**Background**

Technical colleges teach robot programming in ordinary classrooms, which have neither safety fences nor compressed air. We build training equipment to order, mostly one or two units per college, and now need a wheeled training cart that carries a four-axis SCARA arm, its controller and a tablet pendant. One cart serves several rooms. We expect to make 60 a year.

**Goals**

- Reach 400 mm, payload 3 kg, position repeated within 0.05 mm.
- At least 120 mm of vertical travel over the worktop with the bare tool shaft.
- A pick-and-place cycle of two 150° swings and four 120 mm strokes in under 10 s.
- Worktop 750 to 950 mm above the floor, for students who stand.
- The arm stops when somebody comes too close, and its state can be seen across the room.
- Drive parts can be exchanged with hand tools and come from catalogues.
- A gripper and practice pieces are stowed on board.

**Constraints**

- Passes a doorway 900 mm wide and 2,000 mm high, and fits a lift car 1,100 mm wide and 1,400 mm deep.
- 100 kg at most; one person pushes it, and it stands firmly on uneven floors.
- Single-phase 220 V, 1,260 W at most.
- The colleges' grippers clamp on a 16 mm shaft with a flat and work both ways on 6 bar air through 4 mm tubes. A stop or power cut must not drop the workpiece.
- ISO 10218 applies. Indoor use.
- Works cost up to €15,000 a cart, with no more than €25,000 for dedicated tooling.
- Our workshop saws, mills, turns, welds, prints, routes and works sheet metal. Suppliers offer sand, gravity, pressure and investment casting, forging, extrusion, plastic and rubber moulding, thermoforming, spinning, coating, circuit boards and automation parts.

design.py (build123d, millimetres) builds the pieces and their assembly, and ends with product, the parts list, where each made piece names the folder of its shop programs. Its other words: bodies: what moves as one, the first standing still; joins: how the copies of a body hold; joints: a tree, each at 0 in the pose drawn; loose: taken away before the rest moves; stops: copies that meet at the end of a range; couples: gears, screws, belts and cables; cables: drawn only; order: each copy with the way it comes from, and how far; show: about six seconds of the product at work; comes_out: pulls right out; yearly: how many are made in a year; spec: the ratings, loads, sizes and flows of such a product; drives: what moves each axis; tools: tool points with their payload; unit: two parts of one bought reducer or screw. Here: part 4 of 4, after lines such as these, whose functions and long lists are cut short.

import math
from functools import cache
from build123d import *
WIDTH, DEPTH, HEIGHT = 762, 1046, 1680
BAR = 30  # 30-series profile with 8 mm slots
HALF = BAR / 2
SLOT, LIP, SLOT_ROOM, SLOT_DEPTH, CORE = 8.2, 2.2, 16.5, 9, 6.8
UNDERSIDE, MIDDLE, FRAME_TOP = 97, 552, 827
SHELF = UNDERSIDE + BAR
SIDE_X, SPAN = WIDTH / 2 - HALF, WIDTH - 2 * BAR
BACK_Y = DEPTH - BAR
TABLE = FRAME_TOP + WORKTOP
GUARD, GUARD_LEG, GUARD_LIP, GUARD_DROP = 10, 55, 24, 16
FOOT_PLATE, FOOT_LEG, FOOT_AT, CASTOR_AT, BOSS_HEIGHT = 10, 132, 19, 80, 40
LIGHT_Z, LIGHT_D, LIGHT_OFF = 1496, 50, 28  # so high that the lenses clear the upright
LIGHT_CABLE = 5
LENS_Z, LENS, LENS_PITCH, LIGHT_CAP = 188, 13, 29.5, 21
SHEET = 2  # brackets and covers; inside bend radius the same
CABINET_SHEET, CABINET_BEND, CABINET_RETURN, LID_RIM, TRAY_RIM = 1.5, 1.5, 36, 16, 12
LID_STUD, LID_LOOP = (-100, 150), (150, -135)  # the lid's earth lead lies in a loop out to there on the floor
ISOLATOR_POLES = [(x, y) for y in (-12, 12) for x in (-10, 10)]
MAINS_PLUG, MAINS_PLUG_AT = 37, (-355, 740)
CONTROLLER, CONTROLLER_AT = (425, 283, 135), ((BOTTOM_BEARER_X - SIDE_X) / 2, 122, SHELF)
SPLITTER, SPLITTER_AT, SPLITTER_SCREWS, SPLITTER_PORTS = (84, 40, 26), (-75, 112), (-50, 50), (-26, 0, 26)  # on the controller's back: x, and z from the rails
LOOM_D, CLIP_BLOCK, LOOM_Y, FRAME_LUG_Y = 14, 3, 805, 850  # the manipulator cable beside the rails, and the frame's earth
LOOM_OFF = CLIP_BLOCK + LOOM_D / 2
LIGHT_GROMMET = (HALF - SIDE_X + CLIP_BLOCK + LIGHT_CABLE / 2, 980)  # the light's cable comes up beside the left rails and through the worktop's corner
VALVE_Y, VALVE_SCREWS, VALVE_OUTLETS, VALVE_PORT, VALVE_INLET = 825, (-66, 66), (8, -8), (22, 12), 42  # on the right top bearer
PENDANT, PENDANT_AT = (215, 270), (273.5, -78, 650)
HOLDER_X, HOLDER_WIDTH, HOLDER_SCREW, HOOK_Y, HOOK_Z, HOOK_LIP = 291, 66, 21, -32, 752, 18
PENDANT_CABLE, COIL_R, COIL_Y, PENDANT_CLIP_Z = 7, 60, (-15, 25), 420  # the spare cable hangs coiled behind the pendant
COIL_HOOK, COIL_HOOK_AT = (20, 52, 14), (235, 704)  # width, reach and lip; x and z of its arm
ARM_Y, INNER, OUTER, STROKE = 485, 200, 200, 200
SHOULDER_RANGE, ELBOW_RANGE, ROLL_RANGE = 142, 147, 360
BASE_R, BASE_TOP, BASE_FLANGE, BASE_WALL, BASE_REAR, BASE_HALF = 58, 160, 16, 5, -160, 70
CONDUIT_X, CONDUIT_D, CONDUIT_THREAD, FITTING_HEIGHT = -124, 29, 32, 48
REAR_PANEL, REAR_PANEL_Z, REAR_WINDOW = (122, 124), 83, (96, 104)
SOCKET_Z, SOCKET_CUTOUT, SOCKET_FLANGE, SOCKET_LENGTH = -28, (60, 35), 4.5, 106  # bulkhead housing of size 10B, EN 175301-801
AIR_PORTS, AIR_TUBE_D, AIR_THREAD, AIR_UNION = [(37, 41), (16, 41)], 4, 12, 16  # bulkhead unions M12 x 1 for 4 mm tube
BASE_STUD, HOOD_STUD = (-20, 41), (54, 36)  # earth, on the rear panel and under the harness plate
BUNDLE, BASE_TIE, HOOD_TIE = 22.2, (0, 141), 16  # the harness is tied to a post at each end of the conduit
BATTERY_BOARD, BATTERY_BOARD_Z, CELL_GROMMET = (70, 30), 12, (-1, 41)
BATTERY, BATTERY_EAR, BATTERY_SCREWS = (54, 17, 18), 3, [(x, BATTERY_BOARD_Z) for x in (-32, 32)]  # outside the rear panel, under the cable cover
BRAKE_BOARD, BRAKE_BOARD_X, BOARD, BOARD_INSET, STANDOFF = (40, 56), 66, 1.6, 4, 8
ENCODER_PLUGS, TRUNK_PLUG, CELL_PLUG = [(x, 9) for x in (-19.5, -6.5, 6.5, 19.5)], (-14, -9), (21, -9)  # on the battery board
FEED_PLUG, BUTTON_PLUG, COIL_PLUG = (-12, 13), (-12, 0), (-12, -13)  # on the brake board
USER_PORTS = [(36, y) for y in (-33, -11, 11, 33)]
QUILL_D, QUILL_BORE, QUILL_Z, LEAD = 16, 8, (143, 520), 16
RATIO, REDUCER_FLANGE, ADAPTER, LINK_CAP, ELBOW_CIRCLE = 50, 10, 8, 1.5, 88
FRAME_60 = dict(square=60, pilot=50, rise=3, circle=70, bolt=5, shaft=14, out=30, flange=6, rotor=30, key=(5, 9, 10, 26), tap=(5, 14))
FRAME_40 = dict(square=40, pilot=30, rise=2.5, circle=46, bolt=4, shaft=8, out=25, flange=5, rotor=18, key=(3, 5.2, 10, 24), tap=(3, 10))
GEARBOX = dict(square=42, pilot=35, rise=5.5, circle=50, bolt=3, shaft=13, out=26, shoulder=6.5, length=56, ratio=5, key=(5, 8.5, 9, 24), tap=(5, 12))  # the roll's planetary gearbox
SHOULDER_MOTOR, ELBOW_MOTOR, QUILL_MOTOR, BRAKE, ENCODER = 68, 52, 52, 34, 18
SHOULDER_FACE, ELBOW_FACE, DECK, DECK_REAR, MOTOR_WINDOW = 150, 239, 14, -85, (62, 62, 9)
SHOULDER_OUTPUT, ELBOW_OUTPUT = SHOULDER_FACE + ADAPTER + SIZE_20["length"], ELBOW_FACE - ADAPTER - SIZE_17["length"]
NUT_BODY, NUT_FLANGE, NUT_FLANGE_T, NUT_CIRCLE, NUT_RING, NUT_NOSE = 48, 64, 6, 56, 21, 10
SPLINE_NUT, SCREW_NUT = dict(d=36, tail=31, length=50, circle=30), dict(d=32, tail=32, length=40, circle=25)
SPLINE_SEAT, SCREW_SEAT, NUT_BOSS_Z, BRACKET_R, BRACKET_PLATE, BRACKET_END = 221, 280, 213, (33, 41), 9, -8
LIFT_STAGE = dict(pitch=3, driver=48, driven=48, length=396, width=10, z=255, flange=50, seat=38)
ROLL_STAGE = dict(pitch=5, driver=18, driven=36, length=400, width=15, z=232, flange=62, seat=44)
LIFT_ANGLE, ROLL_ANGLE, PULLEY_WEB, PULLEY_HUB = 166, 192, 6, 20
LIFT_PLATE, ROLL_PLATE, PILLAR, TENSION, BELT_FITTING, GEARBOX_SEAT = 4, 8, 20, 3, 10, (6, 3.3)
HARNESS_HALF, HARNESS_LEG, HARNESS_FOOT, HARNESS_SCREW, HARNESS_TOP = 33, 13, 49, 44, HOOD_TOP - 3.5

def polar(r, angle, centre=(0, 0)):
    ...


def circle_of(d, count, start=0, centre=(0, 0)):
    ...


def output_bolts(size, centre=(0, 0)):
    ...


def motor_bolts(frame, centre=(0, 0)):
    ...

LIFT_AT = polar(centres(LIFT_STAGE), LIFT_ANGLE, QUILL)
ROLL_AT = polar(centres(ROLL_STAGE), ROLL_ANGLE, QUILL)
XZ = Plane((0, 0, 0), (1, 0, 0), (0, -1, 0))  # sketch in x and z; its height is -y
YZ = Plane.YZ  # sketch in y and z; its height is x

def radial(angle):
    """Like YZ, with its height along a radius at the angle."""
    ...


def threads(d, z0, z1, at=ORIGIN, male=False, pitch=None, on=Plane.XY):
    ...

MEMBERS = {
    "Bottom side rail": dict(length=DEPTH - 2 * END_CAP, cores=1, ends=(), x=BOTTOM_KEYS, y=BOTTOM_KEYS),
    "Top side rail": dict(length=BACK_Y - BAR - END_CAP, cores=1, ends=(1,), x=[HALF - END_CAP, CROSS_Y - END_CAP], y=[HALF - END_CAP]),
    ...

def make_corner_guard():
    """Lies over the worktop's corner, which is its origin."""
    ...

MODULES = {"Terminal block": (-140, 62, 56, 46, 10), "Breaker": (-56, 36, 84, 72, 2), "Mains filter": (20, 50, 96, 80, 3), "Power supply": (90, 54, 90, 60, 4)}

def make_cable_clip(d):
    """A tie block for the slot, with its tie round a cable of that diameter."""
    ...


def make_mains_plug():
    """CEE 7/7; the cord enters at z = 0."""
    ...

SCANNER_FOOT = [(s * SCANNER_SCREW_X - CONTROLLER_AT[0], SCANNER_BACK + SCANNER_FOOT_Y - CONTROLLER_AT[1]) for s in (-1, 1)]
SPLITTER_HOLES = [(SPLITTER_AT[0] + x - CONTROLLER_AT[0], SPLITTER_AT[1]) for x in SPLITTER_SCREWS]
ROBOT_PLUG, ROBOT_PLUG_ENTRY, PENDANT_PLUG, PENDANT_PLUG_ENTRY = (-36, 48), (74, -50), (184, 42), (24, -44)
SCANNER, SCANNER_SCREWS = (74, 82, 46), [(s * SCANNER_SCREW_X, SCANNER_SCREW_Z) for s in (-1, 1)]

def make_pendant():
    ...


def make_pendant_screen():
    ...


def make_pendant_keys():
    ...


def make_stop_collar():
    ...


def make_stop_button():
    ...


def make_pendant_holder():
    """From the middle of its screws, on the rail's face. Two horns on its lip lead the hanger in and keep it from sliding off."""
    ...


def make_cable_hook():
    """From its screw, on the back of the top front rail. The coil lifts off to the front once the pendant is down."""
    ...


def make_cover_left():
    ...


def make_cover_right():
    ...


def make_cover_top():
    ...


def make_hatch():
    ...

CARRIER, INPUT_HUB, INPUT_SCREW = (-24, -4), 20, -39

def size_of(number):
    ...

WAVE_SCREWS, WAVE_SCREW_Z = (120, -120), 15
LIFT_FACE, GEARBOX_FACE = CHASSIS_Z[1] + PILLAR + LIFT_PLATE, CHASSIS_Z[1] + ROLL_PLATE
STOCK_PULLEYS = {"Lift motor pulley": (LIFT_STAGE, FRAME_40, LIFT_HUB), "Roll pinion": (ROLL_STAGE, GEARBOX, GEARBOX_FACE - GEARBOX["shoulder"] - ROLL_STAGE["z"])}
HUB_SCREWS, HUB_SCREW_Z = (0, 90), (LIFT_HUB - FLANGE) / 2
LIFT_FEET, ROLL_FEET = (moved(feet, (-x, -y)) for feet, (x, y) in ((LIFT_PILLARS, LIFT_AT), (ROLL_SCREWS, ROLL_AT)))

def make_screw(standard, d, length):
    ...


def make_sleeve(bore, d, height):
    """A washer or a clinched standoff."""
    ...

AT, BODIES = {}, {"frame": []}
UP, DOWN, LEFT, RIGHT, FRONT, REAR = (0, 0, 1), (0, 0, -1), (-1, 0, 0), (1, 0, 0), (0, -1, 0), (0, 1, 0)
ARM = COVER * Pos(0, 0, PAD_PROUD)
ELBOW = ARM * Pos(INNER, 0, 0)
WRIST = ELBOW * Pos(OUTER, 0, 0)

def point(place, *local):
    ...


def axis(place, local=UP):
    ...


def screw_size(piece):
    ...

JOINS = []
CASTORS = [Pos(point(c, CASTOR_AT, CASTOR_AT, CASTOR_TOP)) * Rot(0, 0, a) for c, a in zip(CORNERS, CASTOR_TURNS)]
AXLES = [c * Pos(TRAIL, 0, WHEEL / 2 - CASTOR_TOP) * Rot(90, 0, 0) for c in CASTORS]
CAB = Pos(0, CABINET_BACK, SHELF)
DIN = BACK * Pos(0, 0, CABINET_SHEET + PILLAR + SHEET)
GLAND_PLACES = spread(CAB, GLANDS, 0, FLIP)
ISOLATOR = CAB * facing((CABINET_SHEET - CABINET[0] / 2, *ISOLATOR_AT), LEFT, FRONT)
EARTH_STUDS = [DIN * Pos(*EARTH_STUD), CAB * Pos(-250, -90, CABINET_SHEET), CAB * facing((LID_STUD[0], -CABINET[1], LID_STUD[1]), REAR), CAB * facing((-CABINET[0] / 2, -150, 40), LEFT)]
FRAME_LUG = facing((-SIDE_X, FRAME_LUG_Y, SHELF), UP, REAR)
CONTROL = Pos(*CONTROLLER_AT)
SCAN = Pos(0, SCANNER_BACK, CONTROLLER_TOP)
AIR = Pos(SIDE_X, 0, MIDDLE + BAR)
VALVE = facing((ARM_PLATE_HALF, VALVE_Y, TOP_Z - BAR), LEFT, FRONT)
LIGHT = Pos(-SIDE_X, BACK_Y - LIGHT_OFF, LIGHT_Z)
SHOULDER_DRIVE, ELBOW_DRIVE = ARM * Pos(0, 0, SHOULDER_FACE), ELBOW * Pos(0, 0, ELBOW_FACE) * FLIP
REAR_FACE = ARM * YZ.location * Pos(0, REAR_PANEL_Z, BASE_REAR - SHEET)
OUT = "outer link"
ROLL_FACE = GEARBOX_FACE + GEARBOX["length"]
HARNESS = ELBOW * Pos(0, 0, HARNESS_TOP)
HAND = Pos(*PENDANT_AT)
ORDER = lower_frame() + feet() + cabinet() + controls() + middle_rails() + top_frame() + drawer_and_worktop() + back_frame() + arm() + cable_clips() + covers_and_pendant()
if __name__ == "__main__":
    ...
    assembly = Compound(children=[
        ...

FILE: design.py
        *[at * make_sleeve(8.4, 16, 1.6) for at in AT["Washer M8"]],  # Washer M8
        *[at * make_cable_clip(LOOM_D) for at in AT["Cable clip"]],  # Cable clip
        *[at * make_cable_clip(LIGHT_CABLE) for at in AT["Light cable clip"]],  # Light cable clip
        *[at * make_cable_clip(PENDANT_CABLE) for at in AT["Pendant cable clip"]],  # Pendant cable clip
        *[at * make_cover_top() for at in AT["Cover top"]],  # Cover top
        *[at * make_cover_left() for at in AT["Cover left side"]],  # Cover left side
        *[at * make_cover_right() for at in AT["Cover right side"]],  # Cover right side
        *[at * make_hatch() for at in AT["Hatch"]],  # Hatch
        *[at * make_corner_guard() for at in AT["Corner guard"]],  # Corner guard
        *[at * make_pendant_holder() for at in AT["Pendant holder"]],  # Pendant holder
        *[at * make_cable_hook() for at in AT["Cable hook"]],  # Cable hook
        *[at * make_mains_plug() for at in AT["Mains plug"]],  # Mains plug
        *[at * make_pendant() for at in AT["Pendant"]],  # Pendant
        *[at * make_pendant_screen() for at in AT["Pendant screen"]],  # Pendant screen
        *[at * make_pendant_keys() for at in AT["Pendant keys"]],  # Pendant keys
        *[at * make_stop_collar() for at in AT["Stop button collar"]],  # Stop button collar
        *[at * make_stop_button() for at in AT["Emergency stop button"]],  # Emergency stop button
        *[at * make_screw("ISO7380", 3, 16) for at in AT["Button screw M3x16"]],  # Button screw M3x16
        *[at * make_screw("ISO7380", 3, 6) for at in AT["Button screw M3x6"]],  # Button screw M3x6
        *[at * make_screw("ISO7380", 4, 6) for at in AT["Button screw M4x6"]],  # Button screw M4x6
        *[at * make_screw("ISO7380", 4, 8) for at in AT["Button screw M4x8"]],  # Button screw M4x8
        *[at * make_screw("ISO7380", 4, 10) for at in AT["Button screw M4x10"]],  # Button screw M4x10
        *[at * make_screw("ISO7380", 4, 12) for at in AT["Button screw M4x12, thread lock"]],  # Button screw M4x12, thread lock
        *[at * make_screw("ISO7380", 5, 12) for at in AT["Button screw M5x12, thread lock"]],  # Button screw M5x12, thread lock
        *[at * make_screw("ISO7380", 6, 10) for at in AT["Button screw M6x10"]],  # Button screw M6x10
        *[at * make_screw("ISO7380", 6, 12) for at in AT["Button screw M6x12"]],  # Button screw M6x12
        *[at * make_screw("ISO7380", 6, 16) for at in AT["Button screw M6x16"]],  # Button screw M6x16
        *[at * make_screw("ISO7380", 8, 20) for at in AT["Button screw M8x20"]],  # Button screw M8x20
        *[at * make_screw("ISO4762", 3, 10) for at in AT["Cap screw M3x10, thread lock"]],  # Cap screw M3x10, thread lock
        *[at * make_screw("ISO4762", 3, 25) for at in AT["Cap screw M3x25"]],  # Cap screw M3x25
        *[at * make_screw("ISO4762", 3, 30) for at in AT["Cap screw M3x30"]],  # Cap screw M3x30
        *[at * make_screw("ISO4762", 4, 10) for at in AT["Cap screw M4x10, thread lock"]],  # Cap screw M4x10, thread lock
        *[at * make_screw("ISO4762", 4, 12) for at in AT["Cap screw M4x12, thread lock"]],  # Cap screw M4x12, thread lock
        *[at * make_screw("ISO4762", 4, 16) for at in AT["Cap screw M4x16, thread lock"]],  # Cap screw M4x16, thread lock
        *[at * make_screw("ISO4762", 4, 35) for at in AT["Cap screw M4x35, thread lock"]],  # Cap screw M4x35, thread lock
        *[at * make_screw("ISO4762", 5, 12) for at in AT["Cap screw M5x12, thread lock"]],  # Cap screw M5x12, thread lock
        *[at * make_screw("ISO4762", 5, 16) for at in AT["Cap screw M5x16, thread lock"]],  # Cap screw M5x16, thread lock
        *[at * make_screw("ISO4762", 5, 25) for at in AT["Cap screw M5x25"]],  # Cap screw M5x25
        *[at * make_screw("ISO4762", 5, 30) for at in AT["Cap screw M5x30, thread lock"]],  # Cap screw M5x30, thread lock
        *[at * make_screw("ISO4762", 6, 10) for at in AT["Cap screw M6x10, bright"]],  # Cap screw M6x10, bright
        *[at * make_screw("ISO4762", 6, 16) for at in AT["Cap screw M6x16, thread lock"]],  # Cap screw M6x16, thread lock
        *[at * make_screw("ISO4762", 8, 16) for at in AT["Cap screw M8x16, thread lock"]],  # Cap screw M8x16, thread lock
        *[at * make_screw("ISO4762", 8, 30) for at in AT["Cap screw M8x30, thread lock"]],  # Cap screw M8x30, thread lock
        *[at * make_screw("ISO4762", 8, 70) for at in AT["Cap screw M8x70"]],  # Cap screw M8x70
        *[at * make_screw("ISO4762", 10, 30) for at in AT["Cap screw M10x30, thread lock"]],  # Cap screw M10x30, thread lock
        *[at * make_screw("ISO4026", 3, 4) for at in AT["Set screw M3x4, thread lock"]],  # Set screw M3x4, thread lock
        *[at * make_screw("ISO4026", 3, 6) for at in AT["Set screw M3x6, thread lock"]],  # Set screw M3x6, thread lock
        *[at * make_screw("ISO4026", 4, 5) for at in AT["Set screw M4x5, thread lock"]],  # Set screw M4x5, thread lock
    ])

# ---- The product
BLUE, BLACK, ALUMINIUM, STEEL, PALE = "#2f6db8 paint", "black paint", "aluminium", "zinc steel", "#e4e4e2 paint"


def made(name, material, finish, **words):
    return {name: {"folder": name.lower().replace(" ", "_"), "material": material, "finish": finish, **words}}


def bought(what, parts, **words):
    """The parts of one bought unit: name -> (finish, grams) or (finish, grams, threads)."""
    return {name: {"bought": what, "finish": finish, "grams": grams, **({"threads": more[0]} if more else {}), **words} for name, (finish, grams, *more) in parts.items()}


def end_thread(unit):
    return threads(unit["tap"][0], unit["out"], unit["out"] - unit["tap"][1])


def servo(name, rating, grams, frame, brake=None):
    parts = {f"{name} motor": (BLACK, grams[0]), f"{name} rotor": ("steel", grams[1], end_thread(frame)), f"{name} encoder": ("#33363a plastic", grams[2]), **(brake or {})}
    return bought(f"AC servo motor {frame['square']} mm 200 V {rating}, 7000 rpm, keyed shaft, with 24-bit absolute encoder" + " and oil seal" * (frame is FRAME_60) + " and 24 V brake 0.32 N m" * bool(brake), parts)


def reducer(name, number, grams):
    size = size_of(number)
    tapped_output = threads(size["out_bolt"], size["length"], size["length"] - 11, output_bolts(size))
    tapped_hub = [t for angle in WAVE_SCREWS for t in threads(4, 12, 7, [(0, WAVE_SCREW_Z)], on=radial(angle))]
    parts = {f"{name} reducer": ("blackened steel", grams[0]), f"{name} flexspline": ("steel", grams[1], tapped_output), f"{name} wave generator": ("steel", grams[2], tapped_hub)}
    return bought(f"strain wave reducer size {number}, ratio {RATIO}, high torque, with crossed roller bearing", parts, material="alloy steel 42CrMo4")


def nut_threads(nut):
    return threads(4, NUT_FLANGE_T + NUT_NOSE, NUT_FLANGE_T + NUT_NOSE - 8, circle_of(nut["circle"], 6))


def stock_pulley_piece(name, grams):
    stage, unit, _ = STOCK_PULLEYS[name]
    tapped_hub = [t for angle in HUB_SCREWS if stage is LIFT_STAGE for t in threads(3, PULLEY_HUB / 2, 4 if angle else 5.4, [(0, HUB_SCREW_Z)], on=radial(angle))]
    return bought(f"timing pulley {stage['pitch']} mm pitch, {stage['driver']} teeth, flanged, bore {unit['shaft']} with keyway", {name: (ALUMINIUM, grams, tapped_hub)}, material="aluminium 6061-T6")


PANEL_THREAD = threads(10, 0, -10, male=True, pitch=1)
PIECES = {
    **{k: v for name in MEMBERS for k, v in made(name, "aluminium 6063-T6", ALUMINIUM).items()},
    **made("Arm plate", "aluminium 6061-T6", ALUMINIUM),
    **made("Worktop", "phenolic laminate", "#3478c0 plastic"),
    **made("Corner guard", "ASA", "black plastic"),
    **made("Splice plate", "mild steel S235", BLACK),
    **made("Foot plate", "mild steel S235", BLACK),
    **made("Foot boss", "mild steel S235", BLACK),
    **made("Back panel", "acrylic", "#ececec plastic"),
    **made("Cabinet", "aluminium 5052-H32", PALE),
    **made("Cabinet floor", "aluminium 5052-H32", PALE),
    **made("Cabinet roof", "aluminium 5052-H32", PALE),
    **made("Cabinet lid", "aluminium 5052-H32", PALE),
    **made("Lid panel", "aluminium 5052-H32", PALE),
    **made("Backplate", "galvanised steel DX51D", STEEL),
    **made("Scanner bracket", "steel DC01", BLACK),
    **made("Light plate", "steel DC01", BLACK),
    **made("Cable hook", "steel DC01", BLACK),
    **made("Pendant holder", "stainless steel 304", "stainless steel"),
    **made("Foam insert", "foam", "#303030 foam"),
    **made("Cover left side", "steel DC01", BLUE),
    **made("Cover right side", "steel DC01", BLUE),
    **made("Cover top", "steel DC01", BLUE),
    **made("Hatch", "steel DC01", BLUE),
    **made("Base", "aluminium A356", BLUE),
    **made("Inner link", "aluminium A356", BLUE),
    **made("Link cap", "aluminium 5052-H32", BLUE),
    **made("Rear panel", "steel DC01", STEEL),
    **made("Shoulder adapter", "aluminium 6061-T6", ALUMINIUM),
    **made("Elbow adapter", "aluminium 6061-T6", ALUMINIUM),
    **made("Chassis", "aluminium 6061-T6", "#3a3a3a paint"),
    **made("Hood", "ABS", BLUE),
    **made("Harness plate", "steel DC01", STEEL),
    **made("Harness leg", "steel DC01", STEEL),
    **made("Nut bracket", "aluminium 6061-T6", ALUMINIUM),
    **made("Nut cover", "acetal (POM)", "#3a3a3a plastic"),
    **made("Collar", "steel C45", "blackened steel"),
    **made("Spline nut pulley", "aluminium 6061-T6", ALUMINIUM, set=True),
    **made("Screw nut pulley", "aluminium 6061-T6", ALUMINIUM, set=True),
    **made("Lift plate", "mild steel S235", STEEL),
    **made("Roll plate", "aluminium 6061-T6", ALUMINIUM),
    **made("Buffer", "rubber NBR", "black rubber"),
    **made("Battery board", "FR4", "green plastic"),
    **made("Brake board", "FR4", "green plastic"),
    **servo("Shoulder", "400 W 1.27 N m", (780, 330, 90), FRAME_60),
    **servo("Elbow", "200 W 0.64 N m", (500, 220, 90), FRAME_60),
    **servo("Lift", "100 W 0.32 N m", (270, 85, 45), FRAME_40, {"Lift brake": ("#55585c paint", 250)}),
    **servo("Roll", "100 W 0.32 N m", (270, 85, 45), FRAME_40),
    **reducer("Shoulder", 20, (560, 310, 110)),
    **reducer("Elbow", 17, (390, 210, 80)),
    # Quill, screw nut and spline nut are sold as one matched set, the nuts on arbor sleeves that keep their balls in; listed as two units
    **bought("ball screw spline 16 x 16, hollow shaft, with rotary screw nut on a two-row angular contact bearing", {"Quill": ("steel", 410), "Screw nut": ("steel", 150, nut_threads(SCREW_NUT)), "Screw nut ring": ("steel", 160)}, material="bearing steel 100Cr6"),
    **bought("rotary ball spline nut 16 on a two-row angular contact bearing", {"Spline nut": ("steel", 190, nut_threads(SPLINE_NUT)), "Spline nut ring": ("steel", 140)}, material="bearing steel 100Cr6"),
    **bought(f"planetary gearbox {GEARBOX['square']} mm, ratio {GEARBOX['ratio']}, 3 arcmin, 19 N m, 780 N radial, keyed", {
        "Roll gearbox": (ALUMINIUM, 400, threads(GEARBOX["bolt"], 0, -8, motor_bolts(GEARBOX)) + threads(FRAME_40["bolt"], -GEARBOX["length"], 9 - GEARBOX["length"], motor_bolts(FRAME_40))),
        "Roll gearbox output": ("steel", 150, end_thread(GEARBOX)), "Roll gearbox input": ("steel", 50, threads(3, INPUT_HUB / 2, 5.4, [(0, INPUT_SCREW)], on=YZ))}, material="alloy steel 42CrMo4"),
    **stock_pulley_piece("Lift motor pulley", 55),
    **stock_pulley_piece("Roll pinion", 22),
    **bought("timing pulley flange 62 x 44 x 1", {"Spline pulley flange": (STEEL, 12)}, material="steel DC01"),
    **bought("timing pulley flange 50 x 38 x 1", {"Screw pulley flange": (STEEL, 6.5)}, material="steel DC01"),
    **{k: v for name, stage, grams in (("Lift belt", LIFT_STAGE, 11), ("Roll belt", ROLL_STAGE, 25))
       for k, v in bought(f"timing belt GT3, {stage['pitch']} mm pitch, {stage['width']} wide, {stage['length']} long", {name: ("black rubber", grams)}, material="rubber CR").items()},
    **bought("polyurethane buffer 95 Shore A, 30 x 12 x 18", {"Shoulder bumper": ("black rubber", 13)}, material="TPU"),
    **bought("spacer sleeve 16 x 10.2 x 8", {"Stop sleeve": ("blackened steel", 7.5)}, material="steel C45"),
    **bought("polyurethane buffer 95 Shore A, 28 x 10 x 7", {"Elbow bumper": ("black rubber", 4.3)}, material="TPU"),
    **bought("hardened dowel pin ISO 8734, 12 x 40", {"Shoulder stop pin": ("blackened steel", 35)}, material="bearing steel 100Cr6"),
    **bought("hardened dowel pin ISO 8734, 10 x 24", {"Elbow stop pin": ("blackened steel", 15)}, material="bearing steel 100Cr6"),
    **bought("hexagon standoff M4 x 20, male and female", {"Pillar": (STEEL, 6, threads(4, 0, -8, male=True) + threads(4, PILLAR, PILLAR - 10))}, material="free-cutting steel 11SMnPb30"),
    **bought("shaft end washer 12 x 3.2 x 2", {"Pulley washer": ("steel", 2)}, material="steel C45"),
    **bought("cup washer M6, 22 across", {"Lid cup": ("chrome", 8)}, material="brass C360"),
    **bought("cable tie mount on a post 10 high, M4, with tie", {"Base tie post": ("black plastic", 3, threads(4, 0, 8))}, material="PA6"),
    **bought("cable tie mount on a post 22 high, M4, with tie", {"Hood tie post": ("black plastic", 3, threads(4, 0, 8))}, material="PA6"),
    **bought("solenoid valve 5/2, two coils, detented, 24 V 1 W, 7 bar, with non-return valve in the inlet, foot, silencers and push-in fittings", {"Gripper valve": ("#c8c8c8 paint", 160)}),
    **bought("shaft end washer 18 x 5.3 x 2", {"Shaft washer": ("steel", 4)}, material="steel C45"),
    **bought("swivel fitting M32 x 1.5 for 29 conduit", {"Conduit fitting": ("black plastic", 45, threads(CONDUIT_THREAD, 0, -10, male=True, pitch=1.5))}, material="PA6"),
    **bought("lock nut M32 x 1.5", {"Conduit nut": ("black plastic", 6, threads(CONDUIT_THREAD, 0, 6, pitch=1.5))}, material="PA6"),
    **bought("push-in bulkhead union for 4 tube, M12 x 1", {"Air fitting": ("nickel", 12, threads(AIR_THREAD, 0, -12, male=True, pitch=1))}),
    **bought("lock nut M12 x 1, 14 across flats", {"Air fitting nut": ("nickel", 2, threads(AIR_THREAD, 0, 4, pitch=1))}, material="brass C360"),
    **bought("panel socket, 8 poles, M10 x 1", {"User socket": ("nickel", 14, PANEL_THREAD)}),
    **bought("push button 24 V 2 A, M10 x 1", {"Brake button": ("nickel", 12, PANEL_THREAD)}),
    **bought("heavy-duty connector size 10B, 42 poles and earth (DD insert), 250 V 10 A, with hood", {"Base socket": ("#8e9296 paint", 380)}),
    **bought("lithium primary cell ER14505 3.6 V in a holder, with plug", {"Battery": ("#30343a plastic", 28)}),
    **bought("end cap for 30 x 30 profile", {"End cap": ("black plastic", 3)}, material="PA6"),
    **bought("hammer nut M6 for slot 8", {"Hammer nut": (STEEL, 3, threads(6, -0.6, -LIP - 3))}, material="steel C45"),
    **bought("panel gusset for 30 profile", {"Gusset": (ALUMINIUM, 32)}, material="aluminium A380"),
    **bought("panel clip for 30 profile", {"Panel clip": ("white plastic", 7)}, material="PA6-GF30"),
    **bought("levelling foot M12, pad 45, with non-slip rubber sole", {"Levelling foot": ("chrome", 145, threads(12, 22, 80, male=True))}, material="mild steel S235"),
    **bought("levelling foot M12, pad 45, with non-slip rubber sole", {"Foot sole": ("black rubber", 4)}, material="rubber NBR"),
    **bought("swivel castor 56, stem M10, 60 kg", {"Castor stem": (STEEL, 85, threads(10, 0, FOOT_PLATE, male=True)), "Castor fork": (STEEL, 110), "Castor wheel": ("black plastic", 55)}),
    **bought("mains plug 250 V 16 A with earth", {"Mains plug": ("black plastic", 45)}),
    **bought("top-hat rail 35 x 7.5, EN 60715", {"DIN rail": (STEEL, 130)}, material="galvanised steel DX51D"),
    **bought("rail terminals 2.5 mm2 with earth terminal, spring clip", {"Terminal block": ("grey plastic", 110)}),
    **bought("rotary isolator switch, 2 poles 250 V 16 A, M22 x 1", {"Isolator": ("#c03038 plastic", 120, threads(22, 0, 9, male=True, pitch=1))}),
    **bought("lock nut M22 x 1", {"Isolator nut": ("#e0c838 plastic", 3, threads(22, 0, 5, pitch=1))}, material="PA6"),
    **bought("earth stud M5 with ring lug, lock washer and nut", {"Earth stud": (STEEL, 6)}, material="mild steel S235"),
    **bought("aluminium earth stud M5 with ring lug, lock washer and nut", {"Cabinet earth stud": (ALUMINIUM, 3)}, material="aluminium 5052-H32"),
    **bought("toothed ring lug M6", {"Earth lug": (STEEL, 3)}, material="copper"),
    **bought("cable grommet, 5 in 6.5, for 4 mm sheet", {"Cable bush": ("black rubber", 0.2)}, material="rubber EPDM"),
    **bought("cable grommet, 8 in 11, for 2 mm sheet", {"Panel grommet": ("black rubber", 0.3)}, material="rubber EPDM"),
    **bought("cable clip for slot 8, with tie", {"Cable clip": ("black plastic", 2)}, material="PA6"),
    **bought("cable clip for slot 8, with tie for a 7 mm cable", {"Pendant cable clip": ("black plastic", 2)}, material="PA6"),
    **bought("cable clip for slot 8, with tie for a 5 mm cable", {"Light cable clip": ("black plastic", 2)}, material="PA6"),
    **bought("circuit breaker (fuse), 2 poles 250 V 10 A, with rail clip", {"Breaker": ("#d8d8d0 plastic", 230)}),
    **bought("mains filter 250 V 10 A, with rail clip", {"Mains filter": ("#9a9ca0 plastic", 400)}),
    **bought("power supply 24 V 1.7 A, with rail clip", {"Power supply": ("#505860 plastic", 200)}),
    **bought("robot controller 220 V 1 kVA, four servo amplifiers and safety unit, with its plugs", {
        "Controller": ("#161616 paint", 9300, threads(4, CONTROLLER[2], CONTROLLER[2] - 10, SCANNER_FOOT) + threads(4, -CONTROLLER[1], 10 - CONTROLLER[1], SPLITTER_HOLES, on=XZ)),
        "Controller front": ("#8a8a8a paint", 700), "Controller ports": ("#d0d0c8 paint", 120), "Controller plug": ("#9a9ca0 paint", 280), "Pendant plug": ("nickel", 100)}),
    **bought("mains splitter 250 V 10 A with earth, one inlet and two outlets, with screw foot", {"Mains splitter": ("black plastic", 90)}),
    **bought("safety laser scanner 24 V, 270 degrees", {"Scanner": ("#f0b020 paint", 520, threads(4, 0, 10, SCANNER_SCREWS, on=XZ)), "Scanner display": ("black plastic", 20), "Scanner window": ("black plastic", 260)}),
    **bought("oil-free compressor 220 V 200 W with receiver, pressure switch, safety valve, regulator and thermal fuse", {"Air receiver": ("#141414 paint", 5200), "Air pump": ("#141414 paint", 3400), "Air regulator": ("#222222 plastic", 400)}),
    **bought("drawer housing with slides", {"Drawer housing": ("#141414 paint", 1800)}, material="steel DC01"),
    **bought("drawer with recessed latch handle", {"Drawer": ("#141414 paint", 1700)}, material="ABS"),  # its slam latch is not drawn
    **bought("tablet pendant 24 V, 10.1 inch, with emergency stop button", {
        "Pendant": ("#3e3e40 plastic", 820), "Pendant screen": ("#38383a plastic", 210), "Pendant keys": ("#3a5cc8 plastic", 50), "Stop button collar": ("#e0c838 plastic", 15), "Emergency stop button": ("#c03038 plastic", 25)}),
    # The light's tiers are held together inside the unit; their centre screw is not drawn
    **bought("LED stack light 24 V, three tiers, with sounder and wall base", {
        "Light base": ("#202022 plastic", 200), "Green lens": ("#30a048 plastic", 25), "Amber lens": ("#e8b020 plastic", 25), "Red lens": ("#c83028 plastic", 25), "Light ring": ("#202022 plastic", 20), "Light cap": ("#202022 plastic", 25)}),
    **{name: {"bought": "{} M{}x{}".format(*screw_size(name)), "finish": STEEL if "bright" in name else "blackened steel"} for name in AT if " screw M" in name},
    "Washer M8": {"bought": "ISO7089 M8", "finish": "blackened steel"},
    **{name: {"bought": what} for name, what in {
        "Nut M5": "ISO4032 M5", "Washer M4": "ISO7089 M4", "Washer M5": "ISO7089 M5", "Washer M6": "ISO7089 M6", "Washer M10": "ISO7089 M10", "Panel nut": "ISO4035 M10x1", "Gland nut": "ISO4035 M16x1.5", "Cable gland": "GLAND M16", "Clinch nut": "CLINCH M6",
        "Clinch nut M4": "CLINCH M4", "Standoff": "STANDOFF M3x8", "O-ring": "ORING 54x1.5", "Output O-ring": "ORING 16x1.5", "Bracket dowel": "ISO2338 4x10", "Base dowel": "ISO2338 6x20"}.items()},
}

# ---- Cables: the conduit over the arm
# Mains, 220 V 10 A: plug, cord, terminals, isolator, breaker, filter; from there to the 24 V supply, and through the splitter
#   to the controller (4.5 A) and the compressor (1 A). Earth goes from the cord through its terminal to the backplate's stud, from there
#   to the filter and to studs on floor and lid, from the cabinet's wall to the frame, and through the manipulator cable to the base and the outer link.
# 24 V 1.7 A, from the supply in the cabinet: the I/O cable to the controller, which feeds the scanner (0.3 A, whose two outputs go to
#   the protective stop input), switches the stack light's three tiers (0.15 A) back through the terminals, and the valve's two coils (0.05 A).
# Motors, 200 V three-phase from the controller's four amplifiers, through the manipulator cable and the base socket: shoulder 2.5 A
#   (9.3 peak), elbow 1.6 A (5.8 peak), lift and roll 0.9 A (3.2 peak), each by its power lead.
# Encoders, 5 V 0.6 A from the controller: socket, trunk, battery board, and a lead to each; the 3.6 V cell on the rear panel keeps their
#   turn counts, and they report its voltage.
# Brake, 24 V 0.3 A: the controller's brake output and a standing 24 V go by socket and brake feed to the brake board, and from there to
#   the coil; the button frees it by hand from the standing 24 V.
# The pendant's emergency stop opens both channels of the controller's safety unit, which drops the drive contactors, the brake and the valve's coils.
#   That unit holds every axis of the free-standing cart to a quarter of the arm's speeds, and the quill above the worktop.
#   Its working zone ends at the worktop's edges, and leaves out the cable cover and the arm's base.
# The controller's fan is fed inside it. Air, 6 bar: regulator, valve, and two tubes through base and conduit to the hood's two unions, which
#   open and shut a gripper. With neither coil fed the detent keeps the spool where it was, so a stop or a power cut leaves the grip
#   on the receiver's air, and the non-return valve shuts it in if the supply fails too (ISO 10218-2).
GREY, YELLOW_GREEN, BROWN, NEUTRAL, AIR_TUBE = "grey rubber", "#b0c030 rubber", "#6b4226 rubber", "#3060c0 rubber", "#60a0e0 plastic"


def run(body, place, d, corners):
    """Stations along straight runs, with a bend of three diameters and a little more at each corner."""
    p = [Vector(c) for c in corners]
    ways = [(b - a).normalized() for a, b in zip(p, p[1:])]
    stations = [(p[0], ways[0])]
    for here, a, b in zip(p[1:], ways, ways[1:]):
        back = 3.2 * d * math.tan(math.radians(a.get_angle(b)) / 2)
        stations += [(here - a * back, a), (here + b * back, b)]
    return [[body, point(place, *at), axis(place, tuple(way))] for at, way in [*stations, (p[-1], ways[-1])]]


def cable(d, corners, finish="black rubber", body="frame", place=Pos()):
    return {"d": d, "finish": finish, "through": run(body, place, d, corners)}


ARCH_R, ARCH_Z = (INNER - CONDUIT_X) / 2, HARNESS_TOP + FITTING_HEIGHT + 2


def arch(x=0, y=0):
    """Over the top, from the base to the hood, at a place in the conduit's section."""
    return [["frame", point(ARM, CONDUIT_X - x, y, ARCH_Z), UP], ["inner link", point(ARM, CONDUIT_X + ARCH_R, y, ARCH_Z + ARCH_R + x), FRONT], [OUT, point(ELBOW, x, y, ARCH_Z), DOWN]]


LOOP_NEAR, LOOP_FAR, LOOP_LOW, LOOP_HIGH = -134, -98, 8, 80  # the service loops hang side by side behind the rear panel


def service_loop(start, lane):
    """From a plug on the rear panel down to the base's floor, and up again. The leads of the top row pass inside the others."""
    near = LOOP_NEAR + 7 * (start[2] > REAR_PANEL_Z + BATTERY_BOARD_Z + BATTERY_BOARD[1] / 2)
    return [start, (near, *start[1:]), (near, lane, LOOP_LOW), (LOOP_FAR, lane, LOOP_LOW), (LOOP_FAR, lane, LOOP_HIGH)]


def shoulder_lead(d, start, lane, y, finish="black rubber"):
    """Through its service loop and a second fold to a socket under the shoulder's encoder."""
    socket, fold = SHOULDER_FACE - SHOULDER_MOTOR - ENCODER - 8, LOOP_FAR + 36
    return cable(d, [*service_loop(start, lane), (fold, lane, LOOP_HIGH), (fold, lane, LOOP_LOW), (0, y, LOOP_LOW), (0, y, socket)], finish, place=ARM)


def loom_lead(d, at, start, lane, level, end, finish="black rubber"):
    """From a plug in the base through its service loop, both ties and the conduit, down to a level in the hood, and on through the corners of end."""
    x, y = at
    base = run("frame", ARM, d, [*service_loop(start, lane), (CONDUIT_X - x, y, BASE_TIE[1] - 16 - x), (CONDUIT_X - x, y, BASE_TOP + FITTING_HEIGHT)])
    return {"d": d, "finish": finish, "through": base + arch(x, y) + run(OUT, ELBOW, d, [(x, y, HARNESS_TOP), (x, y, level), *end])}


def cell_lead(s):
    """From the holder up and through the grommet, and down between the encoders' plugs to its own."""
    y, z, plug = CELL_GROMMET[0] + s, REAR_PANEL_Z + CELL_GROMMET[1], (CELL_PLUG[0] + s, REAR_PANEL_Z + BATTERY_BOARD_Z + CELL_PLUG[1])
    outside, inside = BASE_REAR - SHEET - BATTERY[2] / 2, BASE_REAR + 19
    holder = (outside, y, REAR_PANEL_Z + BATTERY_BOARD_Z + BATTERY[1] / 2)
    return [holder, (outside, y, z), (inside, y, z), (inside, y, plug[1] + 10 + s), (inside, *plug), (BASE_REAR - SHEET + STANDOFF + BOARD + 4, *plug)]


def arm_cables():
    ring, inner_face, board_face = lambda angle: polar(8.6, angle), BASE_REAR - SHEET + 12, BASE_REAR - SHEET + STANDOFF + BOARD
    pin = lambda y, z=0: (inner_face, y, REAR_PANEL_Z + SOCKET_Z + z)
    plug = lambda at: (board_face + 4, at[0], REAR_PANEL_Z + BATTERY_BOARD_Z + at[1])
    brake_plug = lambda at, z=HARNESS_TOP - STANDOFF - BOARD - 6: (BRAKE_BOARD_X + at[0], -at[1], z)
    elbow = ELBOW_FACE + ELBOW_MOTOR + ENCODER + 8
    lift, roll = LIFT_FACE + QUILL_MOTOR + BRAKE + ENCODER + 4, ROLL_FACE + QUILL_MOTOR + ENCODER + 4
    side = lambda at, y, z: [(at[0] - 22, at[1] + y, z), (at[0] - 7, at[1] + y, z)]
    port = lambda k, level, depth: [(*USER_PORTS[k], level), (*USER_PORTS[k], HARNESS_TOP - depth)]
    loop = lambda a, b, x: [a, (x, *a[1:]), (x, *b[1:]), b]
    base_stud = (BASE_REAR + 12, BASE_STUD[0], REAR_PANEL_Z + BASE_STUD[1])
    return [
        {"d": CONDUIT_D, "finish": "black plastic", "through": [["frame", point(ARM, CONDUIT_X, 0, BASE_TOP + 24), UP], *arch(), [OUT, point(HARNESS, 0, 0, 24), DOWN]]},
        shoulder_lead(4.5, pin(-26, -8), -32, -7),  # shoulder power
        shoulder_lead(4, plug(ENCODER_PLUGS[0]), -20, 7, GREY),  # shoulder encoder
        cable(4.5, loop(pin(-13, 2), plug(TRUNK_PLUG), LOOP_NEAR), GREY, place=ARM),  # encoder trunk
        *(cable(1.5, cell_lead(s), finish, place=ARM) for s, finish in ((-1, "red rubber"), (1, "black rubber"))),  # cell
        loom_lead(4.5, ring(90), pin(26, -8), 42, elbow, []),  # elbow power
        loom_lead(4, ring(270), plug(ENCODER_PLUGS[1]), -8, elbow, [], GREY),
        loom_lead(4, ring(50), pin(24, 7), 26, lift, side(LIFT_AT, 7, lift)),  # lift power
        loom_lead(4, ring(15), plug(ENCODER_PLUGS[3]), 21, lift, side(LIFT_AT, -7, lift), GREY),
        loom_lead(4, ring(310), pin(-13, -8), -14, roll, side(ROLL_AT, -7, roll)),  # roll power
        loom_lead(4, ring(345), plug(ENCODER_PLUGS[2]), 6, roll, side(ROLL_AT, 7, roll), GREY),
        loom_lead(3, ring(215), pin(0, -8), -2, 387, [brake_plug(FEED_PLUG, 387), brake_plug(FEED_PLUG)]),  # brake feed
        cable(2.8, loop(pin(-27, 12), base_stud, -139), YELLOW_GREEN, place=ARM),  # earth of the base
        loom_lead(2.8, ring(180), base_stud, -26, 390, [(*HOOD_STUD, 390), (*HOOD_STUD, HARNESS_TOP - SHEET - 12)], YELLOW_GREEN),  # earth of the outer link
        loom_lead(3.5, ring(145), pin(13, -8), 16, 387, port(2, 387, 16), GREY),  # user signals
        *(loom_lead(AIR_TUBE_D, (0, 3 - 6 * k), (inner_face, y, REAR_PANEL_Z + z), y - 5 * k, 382, port(1 - k, 382, 12), AIR_TUBE) for k, (y, z) in enumerate(AIR_PORTS)),
        cable(2.5, [brake_plug(BUTTON_PLUG), brake_plug(BUTTON_PLUG, 390), *port(3, 390, 16)], body=OUT, place=ELBOW),  # release button
        cable(2.5, [brake_plug(COIL_PLUG), brake_plug(COIL_PLUG, 386), (46, 13, 370), (46, LIFT_AT[1], lift - 39), (LIFT_AT[0] - 20, LIFT_AT[1], lift - 39)], body=OUT, place=ELBOW),  # brake coil
    ]


def terminal(name, pole, side, z=None):
    """A module's terminal in its upper (1) or lower (-1) row, or a place before it."""
    x, w, h, d, poles = MODULES[name]
    return point(DIN, x + (pole + 0.5) * w / poles - w / 2, side * (h / 2 - 7), z or d - 20)


def cabinet_wires():
    bridge = lambda a, b, z, finish: cable(2.8, [terminal(*a), terminal(*a, z), terminal(*b, z), terminal(*b)], finish)
    chain = [("Breaker", "Mains filter", 1), ("Mains filter", "Power supply", -1)]
    switched = lambda a, k, z: [terminal(*a), terminal(*a, z), point(ISOLATOR, *ISOLATOR_POLES[k], -85), point(ISOLATOR, *ISOLATOR_POLES[k], -48)]
    stud = lambda k, z=12: point(EARTH_STUDS[k], 0, 0, z)
    back, lid, (far, front, floor) = stud(0, 30), stud(2, 24), point(CAB, *LID_LOOP, CABINET_SHEET + 1.5)
    lid_loop = [(*back[:2], floor), (far, back[1], floor), (far, front, floor), (lid[0], front, floor), (*lid[:2], floor + 50)]
    return [
        *(cable(2.8, switched((name, pole, 1 - 2 * row), 2 * row + pole, 62 + 18 * row + 5 * pole), finish) for row, name in enumerate(("Terminal block", "Breaker")) for pole, finish in enumerate((BROWN, NEUTRAL))),
        *(bridge((a, pole, side), (b, pole, side), 86 + 5 * pole, finish) for a, b, side in chain for pole, finish in enumerate((BROWN, NEUTRAL))),
        *(bridge(("Power supply", 2 + k, 1), ("Terminal block", 7 + k, 1), 106 + 5 * k, finish) for k, finish in enumerate(("red rubber", "black rubber"))),
        *(cable(2.8, [terminal(name, 2, 1), terminal(name, 2, 1, z), stud(0, z), stud(0)], YELLOW_GREEN) for name, z in (("Terminal block", 54), ("Mains filter", 99))),
        cable(2.8, [stud(0), back, stud(1, 45), stud(1)], YELLOW_GREEN),  # to the floor
        cable(2.8, [stud(0), back, *lid_loop, lid, stud(2)], YELLOW_GREEN),  # to the lid: 0.9 m, so that it slides out between the right rails and stays earthed
        cable(2.8, [stud(3), (-SIDE_X, *stud(3)[1:]), (-SIDE_X, stud(3)[1], SHELF + 2.6), point(FRAME_LUG, 10, 0, 2.6)], YELLOW_GREEN),  # to the frame
    ]


def coil(left, r, y, quarters):
    """Stations of a cable wound about y: it comes up at the left side and moves along to y."""
    ways = [(round(math.sin(k * math.pi / 2)), 0, round(math.cos(k * math.pi / 2))) for k in range(quarters)]
    return [["frame", (left[0] + r - r * c, round(left[1] + (y - left[1]) * k / quarters, 1), left[2] + r * s), (s, 0, c)] for k, (s, _, c) in enumerate(ways) if k]

def pendant_cable():
    """With two metres to spare, which hang on the hook. Both ends pass in front of the middle rail, so that all of it comes with the pendant."""
    sleeve, plug, d = HAND * Pos(-55, 16, -PENDANT[1] / 2 - 4) * Rot(0, 50, 0), point(CONTROL, PENDANT_PLUG[0] + PENDANT_PLUG_ENTRY[0] - 10, PENDANT_PLUG_ENTRY[1], PENDANT_PLUG[1]), PENDANT_CABLE
    z, (front, back), before, rail = point(sleeve, 0, 0, -55)[2], COIL_Y, -8, UNDERSIDE + HALF
    middle = round(COIL_HOOK_AT[1] + SHEET - math.sqrt((COIL_R - d / 2) ** 2 - (COIL_HOOK[0] / 2) ** 2), 1)
    left, right, post = COIL_HOOK_AT[0] - COIL_R, COIL_HOOK_AT[0] + COIL_R, SIDE_X - HALF - CLIP_BLOCK - d / 2
    lead = cable(d, [point(sleeve, 0, 0, -22), point(sleeve, 0, 0, -55), (left, front, z), (left, front, middle)])
    lead["through"][0][0] = "pendant"
    past_rail = [(right, back, middle), (right, back, middle - 12), (right + 18, before, MIDDLE + BAR + 12), (right + 18, before, MIDDLE - BAR - 12), (post, HALF, PENDANT_CLIP_Z + 40)]
    down = [(post, HALF, 190), (post - 6, 44, rail), (170, 44, rail), (110, *plug[1:]), plug]
    return {**lead, "through": lead["through"] + coil((left, front, middle), COIL_R, back, 22) + run("frame", Pos(), d, past_rail + down)}


def cart_cables():
    inside, rear = HALF - SIDE_X + LOOM_OFF, CONTROLLER_AT[1] + CONTROLLER[1]
    sheath_end = lambda k: point(GLAND_PLACES[k], 0, 0, -8)

    def cores(k, d, name, side, finishes, ahead, level):
        """From a module's row, pole by pole, across at a level, and down to the sheath's end in a gland."""
        x, y, z = sheath_end(k)
        for (pole, finish), (dx, dy) in zip(finishes.items(), circle_of(3.4, len(finishes))):
            yield cable(d, [terminal(name, pole, side), terminal(name, pole, side, ahead), (x + dx, y + dy, level), (x + dx, y + dy, z)], finish)

    mains, tiers = {0: BROWN, 1: NEUTRAL, 2: YELLOW_GREEN}, {4: GREY, 5: GREY, 6: GREY}
    out_of = lambda k, z: [sheath_end(k), (*sheath_end(k)[:2], z)]
    gland_y, under_top = sheath_end(0)[1], FRAME_TOP - 2 * BAR - LOOM_OFF
    plug, socket, rail = point(CONTROL, ROBOT_PLUG[0] + ROBOT_PLUG_ENTRY[0] - 12, ROBOT_PLUG_ENTRY[1], ROBOT_PLUG[1]), point(REAR_FACE, 0, SOCKET_Z, 10 - SOCKET_LENGTH), UNDERSIDE + HALF
    outlet, inlet, coils = point(AIR, -54, 214, 174), point(VALVE, 0, 4 - VALVE_INLET, VALVE_PORT[1]), point(VALVE, 45, 0, 19)

    beside_loom = lambda off: [(inside + off, y, rail) for y in (770, 520)]
    port = lambda k, out=0: (SPLITTER_AT[0] + SPLITTER_PORTS[k], rear + SPLITTER[2] + out, SHELF + SPLITTER_AT[1])

    def light_cable():
        """Up between the cabinet and the left rails, through the worktop, and on in the upright's front slot."""
        (x, y), slot = LIGHT_GROMMET, (-SIDE_X, BACK_Y + SLOT_DEPTH / 2)
        under = [*out_of(3, 85), (x, gland_y, 85), (x, gland_y, SHELF), (x, y, SHELF + 90)]
        above = [(x, y, TABLE + 20), (slot[0], BACK_Y - 12, TABLE + 60), (*slot, TABLE + 90), (*slot, LIGHT_Z), point(LIGHT, 0, LIGHT_OFF - 8, 12)]
        return cable(LIGHT_CABLE, under + above, GREY)

    def gripper_tubes():
        """From the valve's outlets, up through the worktop, to the base."""
        for along, at, x in zip(VALVE_OUTLETS, AIR_PORTS, (26, 16)):
            start, port = point(VALVE, along, VALVE_PORT[0] - 4, VALVE_PORT[1]), point(REAR_FACE, *at, -8)
            corners = [start, (*start[:2], FRAME_TOP - 9), (x, start[1], FRAME_TOP - 9), (x, start[1], port[2]), *[(port[0], 720, port[2])] * (x != port[0]), port]
            yield cable(AIR_TUBE_D, corners, AIR_TUBE)

    return [
        *cores(0, 2.8, "Terminal block", -1, mains, 60, 200),
        *cores(1, 2.8, "Mains filter", -1, mains, 84, 175),
        *cores(2, 1.8, "Terminal block", -1, {**tiers, 7: "red rubber", 8: "black rubber"}, 110, 280),
        *cores(3, 1.5, "Terminal block", 1, {**tiers, 8: "black rubber"}, 125, 330),
        cable(8, [*out_of(0, MAINS_PLUG / 2), (MAINS_PLUG_AT[0], 790, MAINS_PLUG / 2), (*MAINS_PLUG_AT, MAINS_PLUG / 2)]),  # cord, drawn short
        cable(8, [*out_of(1, 68), *beside_loom(21), port(0, 49), port(0)]),  # to the splitter
        cable(8, [port(1), port(1, 40), (*port(1, 40)[:2], 165), (port(1)[0], rear, 165)]),  # to the controller
        cable(7, [port(2), port(2, 34), (*port(2, 34)[:2], 520), (port(2)[0], 300, 520), point(AIR, -184, 300, 520 - MIDDLE - BAR)]),  # to the compressor
        cable(7, [*out_of(2, 71), *beside_loom(12.5), (-300, 460, 200), (-300, rear, 200)], GREY),  # I/O
        light_cable(),
        cable(5, [point(SCAN, 30, -30, 0), point(CONTROL, 175, -42, 102), point(CONTROL, 175, -9, 102)]),  # scanner
        cable(LOOM_D, [plug, (-50, plug[1], plug[2]), (-50, plug[1], 80), (-50, 250, 80), (inside, 480, rail), (inside, LOOM_Y, rail), (inside, LOOM_Y, under_top), (0, LOOM_Y, under_top), (0, LOOM_Y, socket[2]), socket]),  # manipulator cable
        pendant_cable(),
        cable(4, [(45, rear, 160), (45, 440, 160), (45, 440, coils[2]), (45, *coils[1:]), coils], GREY),  # valve
        cable(6, [outlet, (*outlet[:2], 782), (outlet[0], 400, 782), (200, 600, 720), (*inlet[:2], 720), inlet], AIR_TUBE),
        *gripper_tubes(),
    ]


CABLES = arm_cables() + cabinet_wires() + cart_cables()


def hinge(name, on, moves, place, reach=None):
    return {"name": name, "type": "hinge", "on": on, "moves": moves, "at": point(place), "axis": UP, **({"range": [-reach, reach]} if reach else {})}


product = {
    "name": "SCARA robot training cart",
    "yearly": 60,
    "pieces": PIECES,
    "bodies": BODIES,
    "joins": JOINS,
    "joints": [
        hinge("shoulder", "frame", "inner link", ARM * Pos(0, 0, SHOULDER_OUTPUT - 12), SHOULDER_RANGE),
        hinge("elbow", "inner link", OUT, ELBOW * Pos(0, 0, ELBOW_OUTPUT + 12), ELBOW_RANGE),
        hinge("roll", OUT, "spline nut", WRIST * Pos(0, 0, SPLINE_SEAT), ROLL_RANGE),
        {"name": "lift", "type": "slide", "on": "spline nut", "moves": "quill", "at": point(WRIST, 0, 0, SPLINE_SEAT), "axis": UP, "range": [-STROKE, 0]},  # the arm's full stroke; over the worktop the safety unit ends it short
        hinge("shoulder rotor", "frame", "shoulder rotor", SHOULDER_DRIVE),
        hinge("elbow rotor", OUT, "elbow rotor", ELBOW_DRIVE),
        hinge("screw nut", OUT, "screw nut", WRIST * Pos(0, 0, SCREW_SEAT)),
        hinge("lift rotor", OUT, "lift rotor", ELBOW * Pos(*LIFT_AT, LIFT_FACE)),
        hinge("roll pinion", OUT, "roll pinion", ELBOW * Pos(*ROLL_AT, GEARBOX_FACE)),
        hinge("roll rotor", OUT, "roll rotor", ELBOW * Pos(*ROLL_AT, ROLL_FACE)),
        {"name": "drawer", "type": "slide", "on": "frame", "moves": "drawer", "at": (0, 160, FRAME_TOP - BAR - 57), "axis": FRONT, "range": [0, 240], "comes_out": True},
        {"name": "pendant", "type": "slide", "on": "frame", "moves": "pendant", "at": (HOLDER_X, HOOK_Y, HOOK_Z), "axis": UP, "range": [0, 30], "loose": True},
        *(hinge(f"castor {k + 1}", "frame", f"castor {k + 1}", place * Pos(0, 0, -13)) for k, place in enumerate(CASTORS)),
        *({**hinge(f"wheel {k + 1}", f"castor {k + 1}", f"wheel {k + 1}", place), "axis": axis(place)} for k, place in enumerate(AXLES)),
    ],
    "stops": [
        {"joint": "lift", "at": 0, "between": ["Collar-1", "Buffer-1"]},
        {"joint": "lift", "at": -STROKE, "between": ["Collar-2", "Buffer-2"]},
        {"joint": "drawer", "at": 0, "between": ["Drawer-1", "Drawer housing-1"]},
    ],
    "couples": [
        {"follows": "shoulder rotor", "drive": "shoulder", "ratio": -RATIO, "between": ["Shoulder wave generator-1", "Shoulder flexspline-1"], "unit": True},
        {"follows": "elbow rotor", "drive": "elbow", "ratio": RATIO, "between": ["Elbow wave generator-1", "Elbow flexspline-1"], "unit": True},
        {"follows": "screw nut", "drive": "lift", "ratio": -360 / LEAD, "between": ["Screw nut-1", "Quill-1"], "unit": True},  # it also turns one to one with the roll, to keep the quill's height
        {"follows": "lift rotor", "drive": "screw nut", "between": ["Lift motor pulley-1", "Screw nut pulley-1"], "belt": "Lift belt-1"},
        {"follows": "roll pinion", "drive": "roll", "between": ["Roll pinion-1", "Spline nut pulley-1"], "belt": "Roll belt-1"},
        {"follows": "roll rotor", "drive": "roll pinion", "ratio": GEARBOX["ratio"], "between": ["Roll gearbox input-1", "Roll gearbox output-1"], "unit": True},
    ],
    "drives": [
        {"joint": "shoulder", "by": ["Shoulder motor-1", "Shoulder rotor-1"], "rated": 33, "peak": 73, "speed": 740, "brake": False},
        {"joint": "elbow", "by": ["Elbow motor-1", "Elbow rotor-1"], "rated": 21, "peak": 44, "speed": 800, "brake": False},
        {"joint": "lift", "by": ["Lift motor-1", "Lift rotor-1"], "rated": 110, "peak": 330, "speed": 1200, "brake": True, "with": "roll"},
        {"joint": "roll", "by": ["Roll motor-1", "Roll rotor-1"], "rated": 2.9, "peak": 8.6, "speed": 3000, "brake": False},
    ],
    "tools": [{"on": "Quill-1", "at": point(WRIST, 0, 0, QUILL_Z[0]), "payload_kg": 3}],
    "cables": CABLES,
    "order": ORDER,
    "show": [
        {"move": {"shoulder": -75, "elbow": 45, "roll": -120}, "seconds": 1},
        {"move": {"lift": -125}, "seconds": 0.7},
        {"move": {"lift": 0}, "seconds": 0.7},
        {"move": {"shoulder": 75, "elbow": -105, "roll": 240}, "seconds": 1.6},
        {"move": {"lift": -125}, "seconds": 0.7},
        {"move": {"lift": 0}, "seconds": 0.7},
        {"move": {"shoulder": 0, "elbow": 0, "roll": 0}, "seconds": 1},
    ],
    "spec": {"size": [WIDTH + 2 * GUARD, None, LIGHT_Z + LENS_Z + 2 * LENS_PITCH + LENS + LIGHT_CAP], "grams": 100000, "volts": 220, "watts": 1260},
}
